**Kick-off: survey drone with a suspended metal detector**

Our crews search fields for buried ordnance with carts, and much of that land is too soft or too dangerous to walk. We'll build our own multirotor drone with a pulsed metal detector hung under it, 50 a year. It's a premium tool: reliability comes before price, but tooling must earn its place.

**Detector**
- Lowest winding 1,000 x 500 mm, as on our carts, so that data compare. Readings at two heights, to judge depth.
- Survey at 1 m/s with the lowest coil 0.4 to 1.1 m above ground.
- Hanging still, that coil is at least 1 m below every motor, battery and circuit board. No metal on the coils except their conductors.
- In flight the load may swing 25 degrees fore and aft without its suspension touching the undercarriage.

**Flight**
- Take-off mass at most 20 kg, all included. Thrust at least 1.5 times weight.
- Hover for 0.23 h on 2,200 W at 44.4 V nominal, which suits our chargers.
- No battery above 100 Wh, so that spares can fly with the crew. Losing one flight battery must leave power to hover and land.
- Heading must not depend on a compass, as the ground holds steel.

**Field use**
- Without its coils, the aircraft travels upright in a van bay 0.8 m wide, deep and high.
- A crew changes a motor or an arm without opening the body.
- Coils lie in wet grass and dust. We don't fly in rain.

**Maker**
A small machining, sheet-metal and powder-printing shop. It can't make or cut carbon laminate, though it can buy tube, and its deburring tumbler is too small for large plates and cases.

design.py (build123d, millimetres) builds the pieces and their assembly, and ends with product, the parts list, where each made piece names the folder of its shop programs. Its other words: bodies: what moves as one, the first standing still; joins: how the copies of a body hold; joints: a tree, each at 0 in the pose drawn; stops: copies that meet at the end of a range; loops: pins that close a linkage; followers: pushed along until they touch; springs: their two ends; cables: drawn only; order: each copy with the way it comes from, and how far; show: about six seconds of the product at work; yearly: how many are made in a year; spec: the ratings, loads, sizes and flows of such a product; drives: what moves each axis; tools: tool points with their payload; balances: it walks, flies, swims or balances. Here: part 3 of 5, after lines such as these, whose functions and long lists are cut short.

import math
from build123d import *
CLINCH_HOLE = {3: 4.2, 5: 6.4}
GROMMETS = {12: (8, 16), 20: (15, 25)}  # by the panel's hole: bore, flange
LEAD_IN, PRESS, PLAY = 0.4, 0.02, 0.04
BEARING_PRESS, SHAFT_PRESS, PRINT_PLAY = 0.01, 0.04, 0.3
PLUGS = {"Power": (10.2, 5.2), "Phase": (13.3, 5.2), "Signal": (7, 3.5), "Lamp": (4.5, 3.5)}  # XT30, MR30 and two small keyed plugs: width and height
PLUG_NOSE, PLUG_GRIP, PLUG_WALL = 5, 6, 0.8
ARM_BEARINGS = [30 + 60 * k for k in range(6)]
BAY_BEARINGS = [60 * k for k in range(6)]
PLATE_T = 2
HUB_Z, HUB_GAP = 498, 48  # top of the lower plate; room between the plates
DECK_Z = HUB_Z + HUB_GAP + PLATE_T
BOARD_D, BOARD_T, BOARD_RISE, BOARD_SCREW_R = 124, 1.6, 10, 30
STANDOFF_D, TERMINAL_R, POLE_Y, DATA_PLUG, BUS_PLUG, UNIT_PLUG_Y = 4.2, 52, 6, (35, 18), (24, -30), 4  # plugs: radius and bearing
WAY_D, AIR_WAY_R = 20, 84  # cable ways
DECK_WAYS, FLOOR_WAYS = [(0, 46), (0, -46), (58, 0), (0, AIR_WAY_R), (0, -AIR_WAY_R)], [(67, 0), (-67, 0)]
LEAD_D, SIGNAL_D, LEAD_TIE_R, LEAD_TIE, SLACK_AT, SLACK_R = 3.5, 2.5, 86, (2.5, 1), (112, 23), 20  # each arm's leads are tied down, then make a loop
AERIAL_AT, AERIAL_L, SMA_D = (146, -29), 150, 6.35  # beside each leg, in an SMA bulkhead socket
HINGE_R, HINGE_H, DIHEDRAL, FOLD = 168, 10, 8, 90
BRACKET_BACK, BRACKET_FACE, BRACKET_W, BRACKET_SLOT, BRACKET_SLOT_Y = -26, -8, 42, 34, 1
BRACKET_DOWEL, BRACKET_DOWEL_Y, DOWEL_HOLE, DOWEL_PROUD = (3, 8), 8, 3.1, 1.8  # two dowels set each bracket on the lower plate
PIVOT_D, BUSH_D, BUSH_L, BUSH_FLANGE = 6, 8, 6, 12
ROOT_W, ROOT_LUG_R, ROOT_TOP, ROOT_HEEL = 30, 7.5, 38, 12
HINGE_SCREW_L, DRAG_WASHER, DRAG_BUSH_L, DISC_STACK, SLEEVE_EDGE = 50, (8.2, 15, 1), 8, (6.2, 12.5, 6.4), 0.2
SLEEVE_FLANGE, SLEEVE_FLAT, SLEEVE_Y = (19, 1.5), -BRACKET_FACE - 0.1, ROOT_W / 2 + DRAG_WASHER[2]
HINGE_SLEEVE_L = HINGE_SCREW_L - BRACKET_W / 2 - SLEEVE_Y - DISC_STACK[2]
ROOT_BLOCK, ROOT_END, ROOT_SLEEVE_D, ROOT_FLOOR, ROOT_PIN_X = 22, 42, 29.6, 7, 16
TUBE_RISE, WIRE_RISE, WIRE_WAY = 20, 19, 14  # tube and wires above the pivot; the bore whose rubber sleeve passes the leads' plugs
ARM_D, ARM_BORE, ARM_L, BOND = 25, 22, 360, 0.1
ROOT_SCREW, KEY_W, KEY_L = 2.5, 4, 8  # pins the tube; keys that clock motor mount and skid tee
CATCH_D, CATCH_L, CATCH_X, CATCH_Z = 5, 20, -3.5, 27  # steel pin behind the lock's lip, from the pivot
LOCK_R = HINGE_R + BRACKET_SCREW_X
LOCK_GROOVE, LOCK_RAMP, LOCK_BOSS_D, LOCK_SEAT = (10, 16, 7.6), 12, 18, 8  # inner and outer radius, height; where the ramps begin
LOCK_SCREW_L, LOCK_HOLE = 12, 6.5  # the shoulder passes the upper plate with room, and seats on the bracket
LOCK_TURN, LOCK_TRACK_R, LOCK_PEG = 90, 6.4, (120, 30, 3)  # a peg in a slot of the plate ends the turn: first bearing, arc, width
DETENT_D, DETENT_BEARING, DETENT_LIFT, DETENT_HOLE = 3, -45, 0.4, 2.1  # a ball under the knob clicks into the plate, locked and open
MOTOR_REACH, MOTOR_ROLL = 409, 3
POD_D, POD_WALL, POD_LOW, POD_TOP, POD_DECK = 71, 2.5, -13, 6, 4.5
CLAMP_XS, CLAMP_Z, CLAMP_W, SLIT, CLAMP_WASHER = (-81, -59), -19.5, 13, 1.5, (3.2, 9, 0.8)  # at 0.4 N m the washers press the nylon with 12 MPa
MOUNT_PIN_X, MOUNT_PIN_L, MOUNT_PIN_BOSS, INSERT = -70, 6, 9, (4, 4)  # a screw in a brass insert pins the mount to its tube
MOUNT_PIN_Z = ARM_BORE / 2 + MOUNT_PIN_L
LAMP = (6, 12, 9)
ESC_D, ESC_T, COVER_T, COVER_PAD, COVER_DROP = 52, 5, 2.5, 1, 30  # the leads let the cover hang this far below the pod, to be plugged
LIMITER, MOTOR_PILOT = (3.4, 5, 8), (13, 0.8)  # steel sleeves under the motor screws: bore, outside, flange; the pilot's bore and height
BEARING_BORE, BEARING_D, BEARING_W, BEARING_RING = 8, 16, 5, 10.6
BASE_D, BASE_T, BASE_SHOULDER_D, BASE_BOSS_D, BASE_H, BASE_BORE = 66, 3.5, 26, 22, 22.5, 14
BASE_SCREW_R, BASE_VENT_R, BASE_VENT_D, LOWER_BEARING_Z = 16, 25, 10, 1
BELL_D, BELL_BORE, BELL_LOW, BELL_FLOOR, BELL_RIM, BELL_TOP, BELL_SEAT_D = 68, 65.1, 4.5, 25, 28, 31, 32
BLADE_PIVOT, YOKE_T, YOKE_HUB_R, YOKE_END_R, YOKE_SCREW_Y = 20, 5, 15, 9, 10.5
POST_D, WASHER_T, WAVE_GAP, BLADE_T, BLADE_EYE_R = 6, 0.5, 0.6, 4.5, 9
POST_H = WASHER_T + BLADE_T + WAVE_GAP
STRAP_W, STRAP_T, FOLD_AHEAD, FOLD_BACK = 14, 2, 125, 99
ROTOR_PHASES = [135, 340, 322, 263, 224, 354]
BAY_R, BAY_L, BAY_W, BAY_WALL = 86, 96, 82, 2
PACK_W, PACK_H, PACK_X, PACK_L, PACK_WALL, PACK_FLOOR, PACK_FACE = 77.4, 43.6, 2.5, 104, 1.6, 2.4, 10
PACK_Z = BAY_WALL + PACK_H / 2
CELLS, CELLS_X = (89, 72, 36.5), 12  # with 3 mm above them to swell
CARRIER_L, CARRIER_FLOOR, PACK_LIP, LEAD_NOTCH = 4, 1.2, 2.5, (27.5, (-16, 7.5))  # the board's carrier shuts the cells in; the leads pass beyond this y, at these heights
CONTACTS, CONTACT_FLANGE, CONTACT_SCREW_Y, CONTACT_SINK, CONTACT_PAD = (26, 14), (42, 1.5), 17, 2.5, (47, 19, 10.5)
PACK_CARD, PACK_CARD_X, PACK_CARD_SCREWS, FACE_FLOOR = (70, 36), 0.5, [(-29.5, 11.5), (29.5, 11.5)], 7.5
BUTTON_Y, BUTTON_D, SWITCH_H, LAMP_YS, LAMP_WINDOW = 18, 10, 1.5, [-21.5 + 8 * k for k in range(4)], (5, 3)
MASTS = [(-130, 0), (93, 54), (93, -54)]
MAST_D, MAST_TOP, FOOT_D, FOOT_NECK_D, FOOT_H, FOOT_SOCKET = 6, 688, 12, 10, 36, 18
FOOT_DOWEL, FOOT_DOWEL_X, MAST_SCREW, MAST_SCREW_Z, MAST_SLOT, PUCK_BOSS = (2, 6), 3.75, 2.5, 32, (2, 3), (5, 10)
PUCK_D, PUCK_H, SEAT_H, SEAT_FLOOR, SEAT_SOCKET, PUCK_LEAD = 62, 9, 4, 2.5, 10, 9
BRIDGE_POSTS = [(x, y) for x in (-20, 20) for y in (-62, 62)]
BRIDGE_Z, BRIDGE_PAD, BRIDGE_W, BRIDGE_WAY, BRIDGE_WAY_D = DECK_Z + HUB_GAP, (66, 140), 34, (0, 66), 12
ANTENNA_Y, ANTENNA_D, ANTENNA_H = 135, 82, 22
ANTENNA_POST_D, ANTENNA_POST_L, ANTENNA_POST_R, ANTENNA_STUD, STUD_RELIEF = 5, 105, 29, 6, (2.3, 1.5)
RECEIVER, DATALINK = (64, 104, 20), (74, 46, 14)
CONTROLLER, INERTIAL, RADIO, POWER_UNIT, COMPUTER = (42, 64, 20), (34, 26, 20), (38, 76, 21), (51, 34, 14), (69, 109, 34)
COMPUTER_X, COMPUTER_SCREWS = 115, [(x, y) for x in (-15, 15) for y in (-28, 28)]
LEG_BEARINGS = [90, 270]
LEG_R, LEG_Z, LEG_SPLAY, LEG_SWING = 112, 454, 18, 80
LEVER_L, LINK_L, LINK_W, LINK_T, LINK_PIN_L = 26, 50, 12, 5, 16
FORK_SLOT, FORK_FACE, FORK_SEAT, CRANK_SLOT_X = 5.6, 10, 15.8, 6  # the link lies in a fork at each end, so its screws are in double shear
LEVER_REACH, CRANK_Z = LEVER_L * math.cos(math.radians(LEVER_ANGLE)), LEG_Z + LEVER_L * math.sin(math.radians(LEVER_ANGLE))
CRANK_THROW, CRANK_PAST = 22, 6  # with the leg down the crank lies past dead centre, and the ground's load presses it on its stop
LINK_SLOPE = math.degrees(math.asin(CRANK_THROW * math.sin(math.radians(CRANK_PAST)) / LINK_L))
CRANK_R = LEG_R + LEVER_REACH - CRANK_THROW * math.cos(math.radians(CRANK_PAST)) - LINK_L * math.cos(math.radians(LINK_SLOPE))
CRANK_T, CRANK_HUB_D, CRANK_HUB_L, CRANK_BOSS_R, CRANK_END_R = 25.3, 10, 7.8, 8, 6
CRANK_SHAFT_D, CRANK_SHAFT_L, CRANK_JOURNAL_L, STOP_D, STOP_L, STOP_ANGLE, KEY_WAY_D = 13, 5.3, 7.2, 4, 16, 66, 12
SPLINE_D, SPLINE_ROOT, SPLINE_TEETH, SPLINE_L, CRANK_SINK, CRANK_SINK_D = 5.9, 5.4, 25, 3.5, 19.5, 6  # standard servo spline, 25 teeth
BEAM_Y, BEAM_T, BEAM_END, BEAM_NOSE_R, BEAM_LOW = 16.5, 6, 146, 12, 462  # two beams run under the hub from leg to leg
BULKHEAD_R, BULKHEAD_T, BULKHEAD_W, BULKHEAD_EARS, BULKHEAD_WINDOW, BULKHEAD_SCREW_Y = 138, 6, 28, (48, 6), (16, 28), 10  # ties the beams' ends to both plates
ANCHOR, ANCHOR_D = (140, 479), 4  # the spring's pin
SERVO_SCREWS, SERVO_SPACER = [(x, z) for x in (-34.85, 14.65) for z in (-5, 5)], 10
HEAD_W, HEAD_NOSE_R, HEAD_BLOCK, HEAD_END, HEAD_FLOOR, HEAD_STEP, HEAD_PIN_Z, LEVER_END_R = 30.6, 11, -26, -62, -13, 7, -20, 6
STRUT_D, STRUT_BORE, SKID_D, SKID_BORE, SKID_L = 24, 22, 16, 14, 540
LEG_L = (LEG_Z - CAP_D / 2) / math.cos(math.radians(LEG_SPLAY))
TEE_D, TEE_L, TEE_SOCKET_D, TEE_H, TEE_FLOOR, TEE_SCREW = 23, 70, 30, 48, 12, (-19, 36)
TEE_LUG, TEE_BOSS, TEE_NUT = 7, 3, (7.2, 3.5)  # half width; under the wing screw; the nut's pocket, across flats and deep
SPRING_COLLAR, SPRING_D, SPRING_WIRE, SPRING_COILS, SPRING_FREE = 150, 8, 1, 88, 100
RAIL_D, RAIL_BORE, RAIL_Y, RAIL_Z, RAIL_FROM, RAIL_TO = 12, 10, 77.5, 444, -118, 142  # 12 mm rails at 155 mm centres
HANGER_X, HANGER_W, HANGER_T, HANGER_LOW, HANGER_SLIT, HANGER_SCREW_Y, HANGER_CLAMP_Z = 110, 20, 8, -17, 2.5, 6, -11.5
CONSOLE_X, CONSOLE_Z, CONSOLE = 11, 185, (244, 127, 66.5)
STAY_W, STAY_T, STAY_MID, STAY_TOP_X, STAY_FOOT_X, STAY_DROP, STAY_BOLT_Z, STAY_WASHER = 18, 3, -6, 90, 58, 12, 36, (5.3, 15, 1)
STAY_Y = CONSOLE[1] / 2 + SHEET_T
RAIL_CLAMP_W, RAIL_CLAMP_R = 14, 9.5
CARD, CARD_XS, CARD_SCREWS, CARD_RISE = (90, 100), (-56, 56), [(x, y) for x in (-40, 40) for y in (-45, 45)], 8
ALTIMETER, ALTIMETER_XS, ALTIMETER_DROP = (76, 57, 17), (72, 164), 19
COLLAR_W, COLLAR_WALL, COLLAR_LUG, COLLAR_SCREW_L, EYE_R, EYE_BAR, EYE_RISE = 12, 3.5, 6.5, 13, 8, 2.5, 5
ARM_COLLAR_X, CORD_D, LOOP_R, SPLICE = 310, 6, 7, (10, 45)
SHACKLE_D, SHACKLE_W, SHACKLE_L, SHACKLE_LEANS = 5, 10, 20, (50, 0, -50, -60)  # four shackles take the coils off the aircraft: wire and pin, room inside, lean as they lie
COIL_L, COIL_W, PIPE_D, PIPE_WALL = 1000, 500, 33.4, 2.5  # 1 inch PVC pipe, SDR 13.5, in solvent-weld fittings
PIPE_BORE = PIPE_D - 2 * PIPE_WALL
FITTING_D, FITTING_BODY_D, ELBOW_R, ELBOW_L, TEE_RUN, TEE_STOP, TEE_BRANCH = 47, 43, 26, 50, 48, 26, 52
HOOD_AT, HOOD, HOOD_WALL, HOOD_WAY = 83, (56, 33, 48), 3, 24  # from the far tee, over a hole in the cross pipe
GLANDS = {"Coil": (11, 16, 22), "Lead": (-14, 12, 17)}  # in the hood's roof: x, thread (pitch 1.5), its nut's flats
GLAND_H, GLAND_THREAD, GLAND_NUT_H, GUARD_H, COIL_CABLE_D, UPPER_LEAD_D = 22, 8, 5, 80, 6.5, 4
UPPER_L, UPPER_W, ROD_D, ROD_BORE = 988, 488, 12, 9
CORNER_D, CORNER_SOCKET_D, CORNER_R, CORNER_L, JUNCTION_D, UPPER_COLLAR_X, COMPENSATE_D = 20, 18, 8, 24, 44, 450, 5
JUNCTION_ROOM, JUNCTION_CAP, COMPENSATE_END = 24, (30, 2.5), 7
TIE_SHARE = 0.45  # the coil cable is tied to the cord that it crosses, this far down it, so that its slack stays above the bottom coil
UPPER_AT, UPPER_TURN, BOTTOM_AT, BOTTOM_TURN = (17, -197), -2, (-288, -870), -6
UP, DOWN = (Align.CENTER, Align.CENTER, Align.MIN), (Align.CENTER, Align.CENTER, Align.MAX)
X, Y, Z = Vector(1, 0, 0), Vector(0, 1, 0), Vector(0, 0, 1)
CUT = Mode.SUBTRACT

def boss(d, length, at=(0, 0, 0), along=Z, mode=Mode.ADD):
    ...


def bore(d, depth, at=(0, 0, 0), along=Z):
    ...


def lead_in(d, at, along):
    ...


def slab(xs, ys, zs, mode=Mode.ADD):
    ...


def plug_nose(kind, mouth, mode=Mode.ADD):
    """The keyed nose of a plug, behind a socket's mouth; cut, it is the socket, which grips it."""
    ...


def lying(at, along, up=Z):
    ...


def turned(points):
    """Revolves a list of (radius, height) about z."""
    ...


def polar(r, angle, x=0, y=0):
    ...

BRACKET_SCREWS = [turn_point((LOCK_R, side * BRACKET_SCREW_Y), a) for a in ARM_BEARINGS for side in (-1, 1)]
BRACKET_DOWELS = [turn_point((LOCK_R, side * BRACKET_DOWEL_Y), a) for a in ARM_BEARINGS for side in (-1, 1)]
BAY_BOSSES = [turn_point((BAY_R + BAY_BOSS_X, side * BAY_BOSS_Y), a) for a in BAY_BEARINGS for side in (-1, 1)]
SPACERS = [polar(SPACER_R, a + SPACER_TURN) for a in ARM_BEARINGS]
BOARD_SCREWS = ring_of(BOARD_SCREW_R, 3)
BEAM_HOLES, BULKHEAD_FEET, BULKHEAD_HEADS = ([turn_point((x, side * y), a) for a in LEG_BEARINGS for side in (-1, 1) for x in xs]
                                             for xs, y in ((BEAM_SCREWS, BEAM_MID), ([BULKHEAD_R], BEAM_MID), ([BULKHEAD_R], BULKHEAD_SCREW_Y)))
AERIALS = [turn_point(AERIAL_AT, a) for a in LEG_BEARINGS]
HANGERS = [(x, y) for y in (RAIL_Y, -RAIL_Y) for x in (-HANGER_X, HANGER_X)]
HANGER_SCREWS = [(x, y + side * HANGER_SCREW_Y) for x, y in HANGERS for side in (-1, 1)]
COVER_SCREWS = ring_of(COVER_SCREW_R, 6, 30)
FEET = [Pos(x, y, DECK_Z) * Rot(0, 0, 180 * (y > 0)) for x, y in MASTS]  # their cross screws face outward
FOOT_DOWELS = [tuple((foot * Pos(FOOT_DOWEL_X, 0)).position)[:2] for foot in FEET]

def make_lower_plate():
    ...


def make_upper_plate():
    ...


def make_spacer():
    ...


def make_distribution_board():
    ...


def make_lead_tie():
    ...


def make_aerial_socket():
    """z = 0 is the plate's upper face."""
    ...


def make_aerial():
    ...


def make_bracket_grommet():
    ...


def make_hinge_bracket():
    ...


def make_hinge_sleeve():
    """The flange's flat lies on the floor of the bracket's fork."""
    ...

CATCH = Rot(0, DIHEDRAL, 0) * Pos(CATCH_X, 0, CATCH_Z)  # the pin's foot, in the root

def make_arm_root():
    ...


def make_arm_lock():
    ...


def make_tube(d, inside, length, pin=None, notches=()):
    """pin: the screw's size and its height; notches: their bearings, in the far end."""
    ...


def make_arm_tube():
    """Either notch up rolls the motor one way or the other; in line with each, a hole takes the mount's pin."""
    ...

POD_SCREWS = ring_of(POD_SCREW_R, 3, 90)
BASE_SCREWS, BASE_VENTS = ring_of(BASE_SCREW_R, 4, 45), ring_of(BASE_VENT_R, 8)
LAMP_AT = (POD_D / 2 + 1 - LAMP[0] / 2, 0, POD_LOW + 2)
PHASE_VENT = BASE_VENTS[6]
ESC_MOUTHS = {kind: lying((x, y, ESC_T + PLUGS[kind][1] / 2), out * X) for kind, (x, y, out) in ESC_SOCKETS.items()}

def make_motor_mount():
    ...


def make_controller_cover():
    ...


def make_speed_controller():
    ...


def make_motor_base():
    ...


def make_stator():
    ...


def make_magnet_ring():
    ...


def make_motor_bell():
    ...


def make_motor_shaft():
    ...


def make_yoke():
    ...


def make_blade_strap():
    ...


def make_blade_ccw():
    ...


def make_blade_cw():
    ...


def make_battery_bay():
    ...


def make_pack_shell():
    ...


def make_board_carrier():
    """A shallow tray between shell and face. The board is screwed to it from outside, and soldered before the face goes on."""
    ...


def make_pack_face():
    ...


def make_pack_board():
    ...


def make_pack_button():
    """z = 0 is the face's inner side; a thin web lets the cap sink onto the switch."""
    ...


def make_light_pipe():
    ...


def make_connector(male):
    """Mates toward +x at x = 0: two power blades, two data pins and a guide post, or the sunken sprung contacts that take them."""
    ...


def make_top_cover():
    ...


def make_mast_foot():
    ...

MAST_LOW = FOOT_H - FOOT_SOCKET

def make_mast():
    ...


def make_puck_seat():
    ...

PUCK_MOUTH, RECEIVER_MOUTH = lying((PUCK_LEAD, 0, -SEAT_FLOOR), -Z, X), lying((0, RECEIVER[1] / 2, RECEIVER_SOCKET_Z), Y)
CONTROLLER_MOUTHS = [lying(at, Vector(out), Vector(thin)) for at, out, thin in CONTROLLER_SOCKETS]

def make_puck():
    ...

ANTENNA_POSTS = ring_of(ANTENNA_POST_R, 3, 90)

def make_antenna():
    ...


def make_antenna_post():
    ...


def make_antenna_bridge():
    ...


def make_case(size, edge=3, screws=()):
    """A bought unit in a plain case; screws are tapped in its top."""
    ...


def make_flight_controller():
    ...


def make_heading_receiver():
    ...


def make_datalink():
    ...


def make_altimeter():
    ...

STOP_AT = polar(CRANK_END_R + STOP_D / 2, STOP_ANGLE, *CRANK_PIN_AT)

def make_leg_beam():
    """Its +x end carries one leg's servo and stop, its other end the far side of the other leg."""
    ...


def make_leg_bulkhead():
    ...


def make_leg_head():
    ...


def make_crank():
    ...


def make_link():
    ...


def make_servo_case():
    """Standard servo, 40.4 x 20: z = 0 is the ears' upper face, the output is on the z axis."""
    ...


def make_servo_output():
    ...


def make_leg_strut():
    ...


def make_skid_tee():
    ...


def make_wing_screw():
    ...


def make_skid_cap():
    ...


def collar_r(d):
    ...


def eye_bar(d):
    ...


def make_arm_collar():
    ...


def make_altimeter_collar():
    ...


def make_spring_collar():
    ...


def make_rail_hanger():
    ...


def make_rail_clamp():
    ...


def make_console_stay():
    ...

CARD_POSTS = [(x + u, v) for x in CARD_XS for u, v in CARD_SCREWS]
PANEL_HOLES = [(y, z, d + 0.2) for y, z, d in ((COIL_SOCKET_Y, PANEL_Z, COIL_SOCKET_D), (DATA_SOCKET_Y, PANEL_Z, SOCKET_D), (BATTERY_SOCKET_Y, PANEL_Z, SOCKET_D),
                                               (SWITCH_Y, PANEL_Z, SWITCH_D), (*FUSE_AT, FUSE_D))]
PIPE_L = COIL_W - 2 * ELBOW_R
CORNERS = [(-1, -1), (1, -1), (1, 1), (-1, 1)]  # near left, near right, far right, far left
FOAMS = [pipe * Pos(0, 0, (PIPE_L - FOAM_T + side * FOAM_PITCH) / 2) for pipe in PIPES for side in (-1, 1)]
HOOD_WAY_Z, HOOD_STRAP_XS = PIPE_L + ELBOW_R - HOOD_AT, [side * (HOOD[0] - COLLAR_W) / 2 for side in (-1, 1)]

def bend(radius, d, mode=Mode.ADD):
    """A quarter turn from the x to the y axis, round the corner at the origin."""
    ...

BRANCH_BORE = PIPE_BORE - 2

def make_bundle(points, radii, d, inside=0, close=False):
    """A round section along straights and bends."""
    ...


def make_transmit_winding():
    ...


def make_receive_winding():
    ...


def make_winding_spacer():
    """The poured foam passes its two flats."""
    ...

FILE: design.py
def make_bottom_potting():
    with BuildPart() as foam:
        add(make_bundle([(u * COIL_L / 2, v * COIL_W / 2) for u, v in CORNERS], ELBOW_R, PIPE_BORE, close=True))
        boss(BRANCH_BORE, COIL_W, (0, -COIL_W / 2, 0), Y)
        boss(PIPE_BORE, PIPE_L, (0, -PIPE_L / 2, 0), Y)
        add([make_transmit_winding(), make_receive_winding()], mode=CUT)
        with Locations(*FOAMS):
            add(make_winding_spacer(), mode=CUT)
    return foam.part


def make_upper_corner():
    with BuildPart() as corner:
        Sphere(CORNER_D / 2, rotation=(0, 0, 225))
        for along in (X, Y):
            boss(CORNER_SOCKET_D, CORNER_L, (0, 0, 0), along)
        for along in (X, Y):
            bore(ROD_D + PRINT_PLAY, CORNER_L - CORNER_R, along * CORNER_R, along)
            lead_in(ROD_D + PRINT_PLAY, along * CORNER_L, -along)
        bend(CORNER_R, ROD_BORE, CUT)
    return corner.part


SHORT_ROD_L, LONG_ROD_L = UPPER_W - 2 * CORNER_R, UPPER_L - 2 * CORNER_R
JUNCTION_STOP = UPPER_L / 2 - CORNER_R - SHORT_ROD_L


def make_junction():
    with BuildPart() as junction:
        Cylinder(JUNCTION_D / 2, CORNER_D)
        fillet(junction.edges().filter_by(GeomType.CIRCLE), 4)
        boss(16, JUNCTION_D + 12, (-JUNCTION_D / 2 - 6, 0, 0), X)
        with Locations(Plane((0, -JUNCTION_D / 2 + 3, 0), z_dir=-Y)):
            Cone(6, 4, 22, align=UP)  # cable nipple
        bore(JUNCTION_ROOM, CORNER_D - 3, (0, 0, CORNER_D / 2), -Z)
        bore(JUNCTION_CAP[0] + PRINT_PLAY, JUNCTION_CAP[1], (0, 0, CORNER_D / 2), -Z)
        bore(ROD_BORE, JUNCTION_D, (-JUNCTION_D / 2, 0, 0), X)
        for along in (X, -X):
            bore(ROD_D + PRINT_PLAY, JUNCTION_D, along * JUNCTION_STOP, along)
        bore(UPPER_LEAD_D + 0.4, JUNCTION_D, (0, 0, 0), -Y)  # the lead is potted in here
    return junction.part


def make_junction_cap():
    with BuildPart() as cap:
        boss(*JUNCTION_CAP)
        chamfer(cap.edges().group_by(Axis.Z)[-1], 0.5)
    return cap.part


def square_to(direction, bar):
    return (direction - bar * direction.dot(bar)).normalized()


SHACKLE_R, SHACKLE_BOW = (SHACKLE_W + SHACKLE_D) / 2, SHACKLE_D + SHACKLE_L


def make_shackle():
    """Its pin lies along y, its bow toward +z."""
    straight = SHACKLE_BOW - SHACKLE_R
    with BuildPart() as shackle:
        with BuildSketch(Plane.XY.offset(straight)) as section, Locations((0, SHACKLE_R)):
            Circle(SHACKLE_D / 2)
        revolve(section.sketch, Axis((0, 0, straight), X), 180)
        for side in (-1, 1):
            boss(SHACKLE_D, straight, (0, side * SHACKLE_R, 0))
            boss(2 * SHACKLE_D, SHACKLE_D + 0.4, (0, side * (SHACKLE_W / 2 - 0.2), 0), side * Y)
        bore(SHACKLE_D, SHACKLE_W + 1, along=Y)  # M5
        bore(SHACKLE_D + 0.3, SHACKLE_W + 1, along=-Y)
    return shackle.part


def make_shackle_pin():
    """z = 0 is the collar's face."""
    with BuildPart() as pin:
        boss(SHACKLE_D, SHACKLE_W + 2 * SHACKLE_D + 0.4, along=-Z)
        boss(8, 1.5)
        with BuildSketch(Plane.XZ), Locations((0, 4.5)):
            RectangleRounded(8, 8, 3)
            Circle(1, mode=CUT)
        extrude(amount=1.2, both=True)
    return pin.part


def cord_line(ends, bars, run):
    """From the first loop into the sleeve over the last splice, which points to the run's last point."""
    away, back = (square_to(Vector(near) - end, bar) for end, bar, near in zip(ends, bars, (run[0], run[-1])))
    first, last = ends[0] + away * (LOOP_R + 0.5), ends[1] + back * (LOOP_R + SPLICE[1] - 1.5)
    return Edge.make_spline([first, *run[:-1], last], [away, -back])


def make_cord(ends, bars, run):
    """A cord with a spliced loop round a bar at each end, drawn from its first end."""
    ends, run = [end - ends[0] for end in ends], [Vector(point) - ends[0] for point in run]
    path = cord_line(ends, bars, run)
    away, back = path % 0, -(path % 1)
    with BuildPart() as cord:
        for end, bar, out in zip(ends, bars, (away, back)):
            with Locations(Plane(end, x_dir=-out, z_dir=bar)):
                Torus(LOOP_R, EYE_BAR)
        boss(*SPLICE, ends[1] + back * (LOOP_R + 0.5), back)
        with BuildSketch(Plane(path @ 0, z_dir=away)):
            Circle(CORD_D / 2)
        sweep(path=path)
    return cord.part


TIE_DROP = (CORD_D + COIL_CABLE_D) / 2 + LEAD_TIE[1]


def make_cord_tie():
    """Crossed: one turn round the cord, which lies along z, and one round the cable under it."""
    wide, thick = LEAD_TIE
    turns = [(CORD_D + BOND, Vector(), Z), (COIL_CABLE_D, -Y * TIE_DROP, X)]
    with BuildPart() as tie:
        slab((-2.2, 2.2), (CORD_D / 2, CORD_D / 2 + 3.5), (-2.2, 2.2))
        for d, at, along in turns:
            boss(d + 2 * thick - BOND, wide, at - along * wide / 2, along)
        for d, at, along in turns:
            bore(d, 2 * wide, at - along * wide, along)
    return tie.part


# ---- Standard parts
def make_button_screw(m, length):
    d, high = 1.9 * m, 0.55 * m
    with BuildPart() as screw:
        turned([(0, -length), (0.38 * m, -length), (m / 2, 0.12 * m - length), (m / 2, 0), (d / 2, 0), (d / 2, 0.15 * high), (0.42 * d, 0.55 * high), (0.22 * d, high), (0, high)])
        with BuildSketch(Plane.XY.offset(high)):
            RegularPolygon(0.36 * m, 6)
        extrude(amount=-0.6 * high, mode=CUT)
    return screw.part


def make_cap_screw(m, length):
    with BuildPart() as screw:
        boss({3: 5.5, 4: 7}[m], m)
        boss(m, length, along=-Z)
        with BuildSketch(Plane.XY.offset(m)):
            RegularPolygon(0.45 * m, 6)
        extrude(amount=-0.55 * m, mode=CUT)
    return screw.part


def make_tapping_screw(length):
    with BuildPart() as screw:
        turned([(0, -length), (0.3, -length), (1.45, 2.3 - length), (1.45, 0), (2.75, 0), (2.75, 1.4), (1.8, 2.4), (0, 2.4)])
        for wide, deep in ((1.4, 0.3), (0.3, 1.4)):
            slab((-wide, wide), (-deep, deep), (1.2, 2.4), CUT)
    return screw.part


SHOULDER = (5, 9.5, 10, 4.5)  # ISO 7379, 6 mm: thread, its length, head diameter and height


def make_shoulder_screw(length):
    d, (m, thread, head, high) = PIVOT_D, SHOULDER
    with BuildPart() as screw:
        boss(d - PLAY, length)
        boss(head, high, (0, 0, length))
        boss(m, thread, along=-Z)
        with BuildSketch(Plane.XY.offset(length + high)):
            RegularPolygon(0.29 * d, 6)
        extrude(amount=-2, mode=CUT)
    return screw.part


def make_nut(m, flats, high, collar=0):
    with BuildPart() as nut:
        with BuildSketch():
            RegularPolygon(flats / 2, 6, major_radius=False)
        extrude(amount=high)
        if collar:
            boss(0.94 * flats, high + collar)
        bore(m, high + collar)
    return nut.part


def make_ring(inside, d, high, flange=0):
    """A washer, spacer or bearing ring on z = 0; with a flange, a bush that hangs below it."""
    with BuildPart() as ring:
        if flange:
            boss(flange, 1)
            boss(d, high - 1, along=-Z)
        else:
            boss(d, high)
        bore(inside, 2 * high, (0, 0, -high))
    return ring.part


def make_insert():
    with BuildPart() as insert:
        boss(*INSERT, along=-Z)
        bore(3, INSERT[1], along=-Z)
    return insert.part


def make_clinch_nut(m):
    with BuildPart() as nut:
        boss(*{3: (6.3, 1.5), 5: (8.7, 2)}[m])
        boss(CLINCH_HOLE[m], 0.9, along=-Z)
        bore(m, 4, (0, 0, -1))
    return nut.part


def make_grommet(hole, panel):
    """The panel lies under z = 0."""
    inside, flange = GROMMETS[hole]
    with BuildPart() as grommet:
        boss(flange, 2)
        boss(flange, 2, (0, 0, -panel), -Z)
        fillet(grommet.edges(), 0.8)
        boss(hole, panel, along=-Z)
        bore(inside, panel + 4, (0, 0, 2), -Z)
    return grommet.part


def make_pin(d, length):
    with BuildPart() as pin:
        boss(d, length)
        chamfer(pin.edges().filter_by(GeomType.CIRCLE), d / 10)
    return pin.part


def make_ball(d):
    with BuildPart() as ball:
        Sphere(d / 2)
    return ball.part


def make_plug(kind):
    """z = 0 is the socket's mouth."""
    with BuildPart() as plug:
        Box(*PLUGS[kind], PLUG_GRIP, align=UP)
        plug_nose(kind, Location())
    return plug.part


def make_gland():
    with BuildPart() as gland:
        add(make_nut(7, 15, 3.5))
        turned([(3.5, -GLAND_THREAD), (6, -GLAND_THREAD), (6, 5.5), (8.35, 5.5), (8.35, 16), (6, GLAND_H), (3.5, GLAND_H)])
    return gland.part


def make_bend_guard():
    with BuildPart() as guard:
        add(make_nut(8, 19, 3.5))
        turned([(4, -GLAND_THREAD), (8, -GLAND_THREAD), (8, 5.5), (10.6, 5.5), (10.6, 19), (9, 25), (5.5, GUARD_H), (4, GUARD_H)])
        for z in range(30, GUARD_H - 4, 6):
            with BuildSketch(Plane.XY.offset(z)):
                Circle(11)
                Circle(5, mode=CUT)
            extrude(amount=2, mode=CUT)
    return guard.part


# ---- Where things stand
def facing(at, along):
    return Location(Plane(at, z_dir=along))


def spot(frame, *point):
    return (frame * Pos(*point)).position


def way(frame, direction):
    return spot(frame, *direction) - frame.position


ALONG_X, SIDEWAYS, UPSIDE_DOWN = Rot(0, 90, 0), Rot(90, 0, 0), Rot(180, 0, 0)
ARMS = [Rot(0, 0, a) for a in ARM_BEARINGS]
BRACKETS = [arm * Pos(HINGE_R, 0, HUB_Z) for arm in ARMS]
HINGES = [bracket * Pos(0, 0, HINGE_H) * Rot(0, -DIHEDRAL, 0) for bracket in BRACKETS]
LOCKS = [arm * Pos(LOCK_R, 0, DECK_Z) for arm in ARMS]
HANDS = [1, -1] * 3  # the rotors turn each way in turn
PODS = [hinge * Pos(MOTOR_REACH, 0, TUBE_RISE) * Rot(hand * MOTOR_ROLL, 0, 0) for hinge, hand in zip(HINGES, HANDS)]
MOTORS = [pod * Pos(0, 0, POD_TOP) for pod in PODS]
ESCS = [pod * Pos(0, 0, POD_LOW + COVER_PAD) for pod in PODS]
ROTORS = [motor * Rot(0, 0, phase) for motor, phase in zip(MOTORS, ROTOR_PHASES)]
POSTS = [[rotor * Rot(0, 0, a) * Pos(BLADE_PIVOT, 0, BELL_TOP + YOKE_T) for a in (0, 180)] for rotor in ROTORS]
NOSE_ARMS, CORD_ARMS, ALTIMETER_ARM = (2, 3), (0, 2, 3, 5), 3
ARM_COLLARS = {k: HINGES[k] * Pos(ARM_COLLAR_X, 0, TUBE_RISE) for k in CORD_ARMS}
ALTIMETER_COLLARS = [HINGES[ALTIMETER_ARM] * Pos(x, 0, TUBE_RISE) for x in ALTIMETER_XS]
ALTIMETER_AT = HINGES[ALTIMETER_ARM] * Pos(sum(ALTIMETER_XS) / 2, 0, TUBE_RISE - ALTIMETER_DROP)
BAYS = [Rot(0, 0, a) * Pos(BAY_R, 0, HUB_Z) for a in BAY_BEARINGS]
PACKS = [bay * Pos(PACK_X, 0, PACK_Z) for bay in BAYS]
FACES = [pack * Pos(PACK_L + CARRIER_L, 0, 0) for pack in PACKS]
PACK_CARDS = [face * Plane.YZ.offset(PACK_CARD_X).location for face in FACES]
BAY_PLUGS, PACK_SOCKETS = [bay * Pos(BAY_WALL, 0, PACK_Z) for bay in BAYS], [pack * Rot(0, 0, 180) for pack in PACKS]
SEATS = [Pos(x, y, MAST_TOP) * Rot(0, 0, 180 * (x > 0)) for x, y in MASTS]  # the rear pair face aft
ANTENNAS = [Rot(0, 0, a) * Pos(0, ANTENNA_Y, BRIDGE_Z + PLATE_T) for a in (0, 180)]
INNER_PLUGS = [Pos(0, 0, DECK_Z) * mouth for mouth in CONTROLLER_MOUTHS]  # the two ends of the four leads that pass the top cover
OUTER_PLUGS = [seat * Pos(0, 0, SEAT_FLOOR) * PUCK_MOUTH for seat in SEATS] + [Pos(0, 0, BRIDGE_Z + PLATE_T) * RECEIVER_MOUTH]
INERTIALS, RADIO_X = [(48, 26), (48, -26)], -44
LEGS = [Rot(0, 0, a) for a in LEG_BEARINGS]
PIVOTS = [leg * Pos(LEG_R, 0, LEG_Z) for leg in LEGS]
STRUTS = [pivot * Rot(0, -LEG_SPLAY, 0) for pivot in PIVOTS]
TEES = [strut * Pos(0, 0, -LEG_L) for strut in STRUTS]
CRANKS = [leg * Pos(CRANK_R, FORK_FACE, CRANK_Z) * Rot(0, -CRANK_PAST, 0) for leg in LEGS]
LINKS = [crank * Pos(CRANK_THROW, -FORK_FACE, 0) * Rot(0, CRANK_PAST + LINK_SLOPE, 0) for crank in CRANKS]
SERVOS = [leg * Pos(CRANK_R, -BEAM_Y - BEAM_T - SERVO_SPACER, CRANK_Z) * Rot(-90, 0, 0) for leg in LEGS]

SPRING_COLLARS = [strut * Pos(0, 0, -SPRING_COLLAR) * ALONG_X for strut in STRUTS]
ANCHORS = [spot(leg, ANCHOR[0], 0, ANCHOR[1]) for leg in LEGS]
SPRING_EYES = [spot(collar, 0, 0, collar_r(STRUT_D) + EYE_RISE) for collar in SPRING_COLLARS]
SPRING_WAYS = [(eye - anchor).normalized() for eye, anchor in zip(SPRING_EYES, ANCHORS)]
SPRING_L = round((SPRING_EYES[0] - ANCHORS[0]).length - 2 - EYE_R - EYE_BAR, 1)
HANGER_AT = [Pos(x - HANGER_T / 2, y, RAIL_Z) * Plane.YZ.location for x, y in HANGERS]
STAYS = [(end, side) for side in (1, -1) for end in (-1, 1)]
STAY_FEET = [Vector(STAY_MID + end * STAY_FOOT_X, side * STAY_Y, CONSOLE_Z + STAY_BOLT_Z) for end, side in STAYS]
STAY_TOPS = [Vector(STAY_MID + end * STAY_TOP_X, side * STAY_Y, RAIL_Z - STAY_DROP) for end, side in STAYS]
TUB = Pos(CONSOLE_X, 0, CONSOLE_Z)
PANELS = [TUB * facing((-CONSOLE[0] / 2, y, z), -X) for y, z, _ in PANEL_HOLES]
BOTTOM = Pos(*BOTTOM_AT, FITTING_D / 2) * Rot(0, 0, BOTTOM_TURN)
UPPER = Pos(*UPPER_AT, CORNER_D / 2) * Rot(0, 0, UPPER_TURN)
BOTTOM_COLLARS = [BOTTOM * Pos(u * (COIL_L / 2 - ELBOW_L - COLLAR_W), v * COIL_W / 2, 0) * Rot(0, 0, 90 - 90 * v) for u, v in CORNERS]
UPPER_COLLARS = [UPPER * Pos(u * UPPER_COLLAR_X, v * UPPER_W / 2, 0) * Rot(0, 0, 90 + 90 * v) for u, v in CORNERS]
PIPE_TEES, JUNCTION = [BOTTOM * Rot(0, 0, a) * Pos(0, COIL_W / 2) for a in (180, 0)], UPPER * Pos(0, UPPER_W / 2)
SADDLE = BOTTOM * Pos(0, COIL_W / 2 - HOOD_AT) * Rot(0, 0, -90)
STRAPS, ROOFS = BOTTOM_COLLARS + [SADDLE * Pos(x, 0) for x in HOOD_STRAP_XS], {kind: SADDLE * Pos(x, 0, HOOD[2]) for kind, (x, _, _) in GLANDS.items()}
ELBOWS, UPPER_CORNERS = ([frame * Pos(u * long / 2, v * wide / 2) * Rot(0, 0, 90 * k) for k, (u, v) in enumerate(CORNERS)] for frame, long, wide in ((BOTTOM, COIL_L, COIL_W), (UPPER, UPPER_L, UPPER_W)))
LONG_ROD = UPPER * lying((-LONG_ROD_L / 2, -UPPER_W / 2, 0), X, -Y)
SHORT_RODS = [UPPER * lying((u * JUNCTION_STOP, UPPER_W / 2, 0), u * X, Y) for u in (1, -1)] + [UPPER * lying((u * UPPER_L / 2, -SHORT_ROD_L / 2, 0), Y, u * X) for u in (1, -1)]
ARM_EYES = {k: spot(collar, 0, 0, -eye_bar(ARM_D)) for k, collar in ARM_COLLARS.items()}
SIDE_EYES = [spot(collar, 0, -eye_bar(ROD_D), 0) for collar in UPPER_COLLARS]
BOTTOM_EYES = [spot(collar, 0, 0, eye_bar(PIPE_D)) for collar in BOTTOM_COLLARS]
SHACKLES = [collar * Pos(0, 0, eye_bar(ROD_D) - EYE_BAR - SHACKLE_D / 2) * Rot(0, lean, 0) for collar, lean in zip(UPPER_COLLARS, SHACKLE_LEANS)]
BOWS = [spot(shackle, 0, 0, SHACKLE_BOW) for shackle in SHACKLES]
UPPER_CORD_RUN = [(386, -309, 495), (369, -426, 413), (372, -496, 325), (406, -516, 266), (452, -504, 191), (446, -468, 110)]
LOWER_CORD_RUN = [(-450, -472, 16), (-479, -537, 52), (-521, -687, 74), (-559, -829, 36), (-640, -886, 8), (-730, -926, 42), (-759, -985, 82), (-756, -1046, 76)]
UPPER_CORD = ((ARM_EYES[5], BOWS[1]), (way(ARM_COLLARS[5], X), way(SHACKLES[1], Y)), UPPER_CORD_RUN)
LOWER_CORD = ((SIDE_EYES[0], BOTTOM_EYES[0]), (way(UPPER, X), way(BOTTOM, X)), LOWER_CORD_RUN)
CORD_TIE = lying(cord_line(*LOWER_CORD) @ TIE_SHARE, cord_line(*LOWER_CORD) % TIE_SHARE)
COLLAR_SCREWS, COIL_SCREWS = ([collar * Pos(0, side * (collar_r(d) + 3.5), COLLAR_LUG) for collars, d, sides in kinds for collar in collars for side in sides] for kinds in (
    [([*ARM_COLLARS.values(), *ALTIMETER_COLLARS], ARM_D, [1]), (SPRING_COLLARS, STRUT_D, [1])], [(UPPER_COLLARS, ROD_D, [1]), (STRAPS, PIPE_D, [1, -1])]))


def copies(piece, places):
    return [piece.moved(place) for place in places]


if __name__ == "__main__":
    m3x6, m3x8, m3x10, m4x10, m3x20 = make_button_screw(3, 6), make_button_screw(3, 8), make_button_screw(3, 10), make_button_screw(4, 10), make_cap_screw(3, 20)
    tapping, spacer, mount, bush = make_tapping_screw(9.5), make_spacer(), make_motor_mount(), make_ring(PIVOT_D, BUSH_D, BUSH_L, BUSH_FLANGE)
    short_tapping, collar_screw = make_tapping_screw(6.5), make_tapping_screw(COLLAR_SCREW_L)
    under = HUB_Z - PLATE_T
    bearing_zs = (LOWER_BEARING_Z, BASE_H - BEARING_W)
    assembly = Compound(children=[
        Pos(0, 0, under) * make_lower_plate(),  # Lower plate-1
        Pos(0, 0, HUB_Z + HUB_GAP) * make_upper_plate(),  # Upper plate-1
        *copies(spacer, [Pos(x, y, HUB_Z) for x, y in SPACERS] + [Pos(x, y, DECK_Z) for x, y in BRIDGE_POSTS]),  # Spacer
        *copies(m3x8, [facing((x, y, z), out) for z, out, places in ((under, -Z, SPACERS), (DECK_Z, Z, SPACERS), (DECK_Z - PLATE_T, -Z, BRIDGE_POSTS), (BRIDGE_Z + PLATE_T, Z, BRIDGE_POSTS)) for x, y in places]),  # Spacer screw
        *copies(make_ring(3, STANDOFF_D, BOARD_RISE), [Pos(x, y, under) for x, y in BOARD_SCREWS]),  # Hub standoff
        Pos(0, 0, under + BOARD_RISE) * make_distribution_board(),  # Distribution board-1
        *copies(m3x6, [Pos(x, y, under + BOARD_RISE + BOARD_T) for x, y in BOARD_SCREWS] + [TUB * Pos(x, y, CARD_RISE + BOARD_T) for x, y in CARD_POSTS]),  # Board screw
        Pos(0, 0, HUB_Z + HUB_GAP - POWER_UNIT[2]) * make_case(POWER_UNIT),  # Power unit-1
        Pos(0, 0, DECK_Z) * make_flight_controller(),  # Flight controller-1
        *copies(make_case(INERTIAL), [Pos(x, y, DECK_Z) for x, y in INERTIALS]),  # Inertial sensor
        Pos(RADIO_X, 0, DECK_Z) * make_case(RADIO),  # Radio-1
        Pos(COMPUTER_X, 0, under - COMPUTER[2]) * make_case(COMPUTER, 5, COMPUTER_SCREWS),  # Onboard computer-1
        *copies(m3x8, [Pos(COMPUTER_X + x, y, HUB_Z) for x, y in COMPUTER_SCREWS]),  # Computer screw
        Pos(0, 0, DECK_Z) * make_top_cover(),  # Top cover-1
        *copies(m3x8, [Pos(x, y, DECK_Z + 4) for x, y in COVER_SCREWS]),  # Cover screw
        *copies(make_clinch_nut(3), [facing((x, y, DECK_Z - PLATE_T), -Z) for x, y in COVER_SCREWS]),  # Cover nut
        *copies(make_grommet(WAY_D, PLATE_T), [Pos(x, y, z) for z, places in ((DECK_Z, DECK_WAYS), (HUB_Z, FLOOR_WAYS)) for x, y in places]),  # Hub grommet
        *copies(make_lead_tie(), [arm * Pos(LEAD_TIE_R, 0, HUB_Z) for arm in ARMS]),  # Lead tie
        *copies(make_aerial_socket(), [Pos(x, y, HUB_Z) for x, y in AERIALS]),  # Aerial socket
        *copies(make_nut(SMA_D, 8, 1.6), [facing((x, y, under), -Z) for x, y in AERIALS]),  # Aerial nut
        *copies(make_aerial(), [facing((x, y, HUB_Z - 5), -Z) for x, y in AERIALS]),  # Radio aerial
        *copies(make_mast_foot(), FEET),  # Mast foot
        *copies(make_pin(*FOOT_DOWEL), [Pos(x, y, DECK_Z - DOWEL_PROUD) for x, y in FOOT_DOWELS]),  # Foot dowel
        *copies(m3x8, [facing((x, y, DECK_Z - PLATE_T), -Z) for x, y in MASTS]),  # Foot screw
        *copies(make_mast(), [Pos(x, y, DECK_Z + MAST_LOW) for x, y in MASTS]),  # Mast
        *copies(make_button_screw(MAST_SCREW, FOOT_NECK_D), [foot * facing((0, -FOOT_NECK_D / 2, MAST_SCREW_Z), -Y) for foot in FEET]),  # Mast screw
        *copies(make_puck_seat(), SEATS),  # Puck seat
        *copies(make_puck(), [seat * Pos(0, 0, SEAT_FLOOR) for seat in SEATS]),  # Satellite puck
        Pos(0, 0, BRIDGE_Z) * make_antenna_bridge(),  # Antenna bridge-1
        Pos(*BRIDGE_WAY, BRIDGE_Z + PLATE_T) * make_grommet(BRIDGE_WAY_D, PLATE_T),  # Bridge grommet-1
        *copies(make_antenna_post(), [antenna * Pos(x, y) for antenna in ANTENNAS for x, y in ANTENNA_POSTS]),  # Antenna post
        *copies(m3x8, [antenna * facing((x, y, -PLATE_T), -Z) for antenna in ANTENNAS for x, y in ANTENNA_POSTS]),  # Antenna screw
        *copies(make_antenna(), [antenna * Pos(0, 0, ANTENNA_POST_L) for antenna in ANTENNAS]),  # Heading antenna
        Pos(0, 0, BRIDGE_Z + PLATE_T) * make_heading_receiver(),  # Heading receiver-1
        Pos(0, 0, BRIDGE_Z + PLATE_T + RECEIVER[2]) * make_datalink(),  # Datalink-1
        *copies(make_battery_bay(), BAYS),  # Battery bay
        *copies(tapping, [Pos(x, y, DECK_Z) for x, y in BAY_BOSSES]),  # Bay screw
        *copies(make_connector(True), BAY_PLUGS),  # Bay plug
        *copies(make_pack_shell(), PACKS),  # Pack shell
        *copies(make_pack_face(), FACES),  # Pack face
        *copies(make_connector(False), PACK_SOCKETS),  # Pack socket
        *copies(short_tapping, [frame * facing((-CONTACT_SINK, side * CONTACT_SCREW_Y, 0), X) for frame in BAY_PLUGS + PACK_SOCKETS for side in (-1, 1)]),  # Connector screw
        *copies(make_pack_board(), PACK_CARDS),  # Pack board
        *copies(short_tapping, [card * Pos(x, y, BOARD_T) for card in PACK_CARDS for x, y in PACK_CARD_SCREWS]),  # Pack screw
        *copies(make_pack_button(), [face * facing((FACE_FLOOR, BUTTON_Y, 0), X) for face in FACES]),  # Pack button
        *copies(make_light_pipe(), FACES),  # Light pipe
        *copies(make_case(CELLS), [pack * Pos(CELLS_X + CELLS[0] / 2, 0, PACK_FLOOR - PACK_H / 2) for pack in PACKS]),  # Flight battery
        *copies(make_board_carrier(), [pack * Pos(PACK_L, 0, 0) for pack in PACKS]),  # Board carrier
        *copies(make_hinge_bracket(), BRACKETS),  # Hinge bracket
        *copies(make_pin(*BRACKET_DOWEL), [Pos(x, y, HUB_Z - DOWEL_PROUD) for x, y in BRACKET_DOWELS]),  # Bracket dowel
        *copies(m4x10, [facing((x, y, z), out) for z, out in ((under, -Z), (DECK_Z, Z)) for x, y in BRACKET_SCREWS]),  # Bracket screw
        *copies(make_shoulder_screw(HINGE_SCREW_L), [hinge * facing(-Y * BRACKET_W / 2, Y) for hinge in HINGES]),  # Hinge screw
        *copies(make_nut(5, 8, 4.7, 1.5), [hinge * facing(-Y * BRACKET_W / 2, -Y) for hinge in HINGES] + [pivot * facing(-Y * (BEAM_Y + BEAM_T), -Y) for pivot in PIVOTS]),  # Pivot nut
        *copies(bush, [pivot * facing(out * HEAD_W / 2, out) for pivot in PIVOTS for out in (Y, -Y)]),  # Pivot bush
        *copies(make_ring(PIVOT_D, BUSH_D, DRAG_BUSH_L), [hinge * facing(out * (SLEEVE_Y - 0.2), -out) for hinge in HINGES for out in (Y, -Y)]),  # Drag bush
        *copies(make_ring(*DRAG_WASHER), [hinge * facing(out * ROOT_W / 2, out) for hinge in HINGES for out in (Y, -Y)]),  # Drag washer
        *copies(make_hinge_sleeve(), [bracket * lying((0, SLEEVE_Y, HINGE_H), Y, -Z) for bracket in BRACKETS]),  # Hinge sleeve
        *copies(make_ring(*DISC_STACK), [hinge * facing(Y * (SLEEVE_Y + HINGE_SLEEVE_L), Y) for hinge in HINGES]),  # Hinge spring
        *copies(make_arm_root(), HINGES),  # Arm root
        *copies(make_ring(WIRE_WAY - 2, WIRE_WAY, 11), [hinge * Pos(-4, 0, WIRE_RISE) * ALONG_X for hinge in HINGES]),  # Root grommet
        *copies(make_bracket_grommet(), BRACKETS),  # Bracket grommet
        *copies(make_pin(CATCH_D, CATCH_L), [hinge * CATCH for hinge in HINGES]),  # Catch pin
        *copies(make_arm_lock(), LOCKS),  # Arm lock
        *copies(make_ball(DETENT_D), [lock * Pos(*polar(LOCK_TRACK_R, DETENT_BEARING), DETENT_D / 2 - DETENT_LIFT) for lock in LOCKS]),  # Detent ball
        *copies(make_ring(6.6, 10, LOCK_SCREW_L - PLATE_T - LOCK_SEAT), [lock * Pos(0, 0, LOCK_SEAT) for lock in LOCKS]),  # Lock spring
        *copies(make_shoulder_screw(LOCK_SCREW_L), [lock * Pos(0, 0, -PLATE_T) for lock in LOCKS]),  # Lock screw
        *copies(make_arm_tube(), [hinge * Pos(ROOT_FLOOR, 0, TUBE_RISE) * ALONG_X * Rot(0, 0, 90 - 90 * hand) for hinge, hand in zip(HINGES, HANDS)]),  # Arm tube
        *copies(make_button_screw(ROOT_SCREW, 4), [hinge * facing((ROOT_PIN_X, side * ROOT_W / 2, TUBE_RISE), side * Y) for hinge in HINGES for side in (1, -1)]),  # Tube screw
        *copies(mount, [pod for k, pod in enumerate(PODS) if k not in NOSE_ARMS]),  # Motor mount
        *copies(mount, [PODS[k] for k in NOSE_ARMS]),  # Nose motor mount
        *copies(make_ring(*CLAMP_WASHER), [pod * facing((x, side * CLAMP_W / 2, CLAMP_Z), side * Y) for pod in PODS for side in (1, -1) for x in CLAMP_XS]),  # Mount washer
        *copies(m3x20, [pod * facing((x, CLAMP_W / 2 + CLAMP_WASHER[2], CLAMP_Z), Y) for pod in PODS for x in CLAMP_XS]),  # Mount screw
        *copies(make_nut(3, 5.5, 2.4, 1.6), [pod * facing((x, -CLAMP_W / 2 - CLAMP_WASHER[2], CLAMP_Z), -Y) for pod in PODS for x in CLAMP_XS]),  # Mount nut
        *copies(make_insert(), [pod * Pos(MOUNT_PIN_X, 0, MOUNT_PIN_Z) for pod in PODS]),  # Mount insert
        *copies(m3x6, [pod * Pos(MOUNT_PIN_X, 0, MOUNT_PIN_Z) for pod in PODS]),  # Mount pin
        *copies(make_case(LAMP, 0.5), [pod * Pos(*LAMP_AT) for pod in PODS]),  # Arm lamp
        *copies(make_controller_cover(), [pod * Pos(0, 0, POD_LOW - COVER_T) for pod in PODS]),  # Controller cover
        *copies(tapping, [pod * facing((x, y, POD_LOW - COVER_T), -Z) for pod in PODS for x, y in POD_SCREWS]),  # Pod screw
        *copies(make_speed_controller(), ESCS),  # Speed controller
        *copies(make_plug("Power"), [esc * ESC_MOUTHS["Power"] for esc in ESCS]),  # Power plug
        *copies(make_plug("Phase"), [esc * ESC_MOUTHS["Phase"] for esc in ESCS]),  # Phase plug
        *copies(make_plug("Lamp"), [esc * ESC_MOUTHS["Lamp"] for esc in ESCS]),  # Lamp plug
        *copies(make_plug("Signal"), [esc * ESC_MOUTHS["Signal"] for esc in ESCS] + INNER_PLUGS + OUTER_PLUGS),  # Signal plug
        *copies(make_motor_base(), MOTORS),  # Motor base
        *copies(make_ring(LIMITER[0], LIMITER[1], POD_DECK + 1, LIMITER[2]), [motor * facing((x, y, -POD_DECK), -Z) for motor in MOTORS for x, y in BASE_SCREWS]),  # Screw sleeve
        *copies(m3x10, [motor * facing((x, y, -POD_DECK - 1), -Z) for motor in MOTORS for x, y in BASE_SCREWS]),  # Motor screw
        *copies(make_ring(8, BASE_VENT_D, BASE_T), [motor * Pos(*PHASE_VENT) for motor in MOTORS]),  # Motor grommet
        *copies(make_stator(), MOTORS),  # Motor stator
        *copies(make_ring(BEARING_RING, BEARING_D, BEARING_W), [motor * Pos(0, 0, z) for motor in MOTORS for z in bearing_zs]),  # Bearing outer ring
        *copies(make_ring(BEARING_BORE, BEARING_RING, BEARING_W), [motor * Pos(0, 0, z) for motor in MOTORS for z in bearing_zs]),  # Bearing inner ring
        *copies(make_magnet_ring(), ROTORS),  # Motor magnet ring
        *copies(make_motor_bell(), ROTORS),  # Motor bell
        *copies(make_motor_shaft(), ROTORS),  # Motor shaft
        *copies(make_ring(BEARING_BORE + 0.1, 10, BELL_FLOOR - BASE_H), [rotor * Pos(0, 0, BASE_H) for rotor in ROTORS]),  # Shaft shim
        *copies(make_ring(5.3, 10, 1), [rotor * Pos(0, 0, LOWER_BEARING_Z - 1) for rotor in ROTORS]),  # Shaft washer
        *copies(m4x10, [rotor * facing((0, 0, LOWER_BEARING_Z - 1), -Z) for rotor in ROTORS]),  # Shaft screw
        *copies(make_yoke(), [rotor * Pos(0, 0, BELL_TOP) for rotor in ROTORS]),  # Propeller yoke
        *copies(m3x10, [rotor * Pos(0, side * YOKE_SCREW_Y, BELL_TOP + YOKE_T) for rotor in ROTORS for side in (1, -1)]),  # Yoke screw
        *copies(make_ring(6.2, 14, WASHER_T), [post for posts in POSTS for post in posts]),  # Thrust washer
        *copies(make_blade_ccw(), [post * Pos(0, 0, WASHER_T + BLADE_T / 2) for posts in POSTS[0::2] for post in posts]),  # Propeller blade CCW
        *copies(make_blade_cw(), [post * Pos(0, 0, WASHER_T + BLADE_T / 2) for posts in POSTS[1::2] for post in posts]),  # Propeller blade CW
        *copies(make_ring(6.4, 12, WAVE_GAP), [post * Pos(0, 0, WASHER_T + BLADE_T) for posts in POSTS for post in posts]),  # Friction washer
        *copies(make_blade_strap(), [rotor * Pos(0, 0, BELL_TOP + YOKE_T + POST_H) for rotor in ROTORS]),  # Yoke strap
        *copies(m3x10, [post * Pos(0, 0, POST_H + STRAP_T) for posts in POSTS for post in posts]),  # Strap screw
        *copies(make_arm_collar(), ARM_COLLARS.values()),  # Arm collar
        *copies(make_altimeter_collar(), ALTIMETER_COLLARS),  # Altimeter collar
        *copies(collar_screw, COLLAR_SCREWS),  # Collar screw
        ALTIMETER_AT * make_altimeter(),  # Radar altimeter-1
        *copies(tapping, [collar * facing((0, y, -ALTIMETER_DROP - 3), -Z) for collar in ALTIMETER_COLLARS for y in (-10, 10)]),  # Altimeter screw
        *copies(make_leg_beam(), [leg * Pos(0, -BEAM_Y, LEG_Z) * SIDEWAYS for leg in LEGS]),  # Leg beam
        *copies(make_leg_bulkhead(), [leg * Pos(0, 0, HUB_Z) * Plane.YZ.offset(BULKHEAD_R - BULKHEAD_T / 2).location for leg in LEGS]),  # Leg bulkhead
        *copies(m3x8, [Pos(x, y, HUB_Z) for x, y in BEAM_HOLES] + [Pos(x, y, DECK_Z) for x, y in BULKHEAD_HEADS]),  # Beam screw
        *copies(make_button_screw(3, 14), [Pos(x, y, HUB_Z + BULKHEAD_EARS[1]) for x, y in BULKHEAD_FEET]),  # Bulkhead screw
        *copies(make_shoulder_screw(2 * (BEAM_Y + BEAM_T)), [pivot * facing(-Y * (BEAM_Y + BEAM_T), Y) for pivot in PIVOTS]),  # Leg screw
        *copies(make_pin(ANCHOR_D, 2 * (BEAM_Y + BEAM_T)), [leg * facing((ANCHOR[0], -BEAM_Y - BEAM_T, ANCHOR[1]), Y) for leg in LEGS]),  # Spring pin
        *copies(make_ring(CRANK_HUB_D, CRANK_HUB_D + 2, 7, 18), [leg * facing((CRANK_R, side * BEAM_Y, CRANK_Z), -side * Y) for leg in LEGS for side in (-1, 1)]),  # Crank bush
        *copies(make_pin(STOP_D, STOP_L), [leg * facing((STOP_AT[0], -BEAM_Y - BEAM_T, LEG_Z + STOP_AT[1]), Y) for leg in LEGS]),  # Crank stop
        *copies(make_crank(), [crank * SIDEWAYS for crank in CRANKS]),  # Crank
        *copies(make_cap_screw(3, 16), [crank * facing(-Y * CRANK_SINK, Y) for crank in CRANKS]),  # Crank screw
        *copies(make_servo_case(), SERVOS),  # Servo case
        *copies(make_servo_output(), [servo * Rot(0, 0, -CRANK_PAST) for servo in SERVOS]),  # Servo output
        *copies(make_ring(3.2, 6, SERVO_SPACER), [servo * Pos(x, y) for servo in SERVOS for x, y in SERVO_SCREWS]),  # Servo spacer
        *copies(make_cap_screw(3, 18), [servo * facing((x, y, -2.5), -Z) for servo in SERVOS for x, y in SERVO_SCREWS]),  # Servo screw
        *copies(make_link(), [link * Pos(LINK_L / 2, LINK_T / 2, 0) * SIDEWAYS for link in LINKS]),  # Retract link
        *copies(make_shoulder_screw(LINK_PIN_L), [link * place for link in LINKS for place in (facing((0, FORK_FACE - FORK_SEAT, 0), Y), facing((LINK_L, FORK_SEAT - FORK_FACE, 0), -Y))]),  # Link screw
        *copies(make_leg_head(), STRUTS),  # Leg head
        *copies(make_leg_strut(), [strut * Pos(0, 0, HEAD_FLOOR) * UPSIDE_DOWN * Rot(0, 0, 90) for strut in STRUTS]),  # Leg strut
        *copies(m3x6, [strut * facing((-HEAD_W / 2, 0, HEAD_PIN_Z), -X) for strut in STRUTS]),  # Strut screw
        *copies(make_spring_collar(), SPRING_COLLARS),  # Spring collar

        *copies(make_tube(SPRING_D, SPRING_D - 2 * SPRING_WIRE, SPRING_L), [facing(anchor + along * 2, along) for anchor, along in zip(ANCHORS, SPRING_WAYS)]),  # Leg spring
        *copies(make_skid_tee(), TEES),  # Skid tee
        *copies(make_wing_screw(), [tee * Pos(TEE_LUG + TEE_BOSS, *TEE_SCREW) * ALONG_X for tee in TEES]),  # Tee screw
        *copies(make_nut(4, 7, 3.2, 1.8), [tee * Location(Plane((-TEE_LUG, *TEE_SCREW), x_dir=Z, z_dir=-X)) for tee in TEES] + [facing(top, -side * Y) for top, (_, side) in zip(STAY_TOPS, STAYS)]),  # Clamp nut
        *copies(make_tube(SKID_D, SKID_BORE, SKID_L), [tee * facing(-Y * SKID_L / 2, Y) for tee in TEES]),  # Skid
        *copies(make_skid_cap(), [tee * facing(out * SKID_L / 2, -out) for tee in TEES for out in (Y, -Y)]),  # Skid cap
        *copies(make_rail_hanger(), HANGER_AT),  # Rail hanger
        *copies(m3x8, [Pos(x, y, HUB_Z) for x, y in HANGER_SCREWS]),  # Hanger screw
        *copies(m3x20, [hanger * facing((HANGER_W / 2, HANGER_CLAMP_Z, HANGER_T / 2), X) for hanger in HANGER_AT]),  # Hanger clamp screw
        *copies(make_tube(RAIL_D, RAIL_BORE, RAIL_TO - RAIL_FROM), [Pos(RAIL_FROM, y, RAIL_Z) * ALONG_X for y in (RAIL_Y, -RAIL_Y)]),  # Payload rail
        *copies(make_rail_clamp(), [Pos(top.X, side * RAIL_Y, RAIL_Z) for top, (_, side) in zip(STAY_TOPS, STAYS)]),  # Rail clamp
        *copies(make_cap_screw(4, 30), [facing(top + side * Y * (STAY_T + 2 * RAIL_CLAMP_R), side * Y) for top, (_, side) in zip(STAY_TOPS, STAYS)]),  # Rail clamp screw
        *copies(make_console_stay(), [Location(Plane(foot, x_dir=top - foot, z_dir=side * Y)) for foot, top, (_, side) in zip(STAY_FEET, STAY_TOPS, STAYS)]),  # Console stay
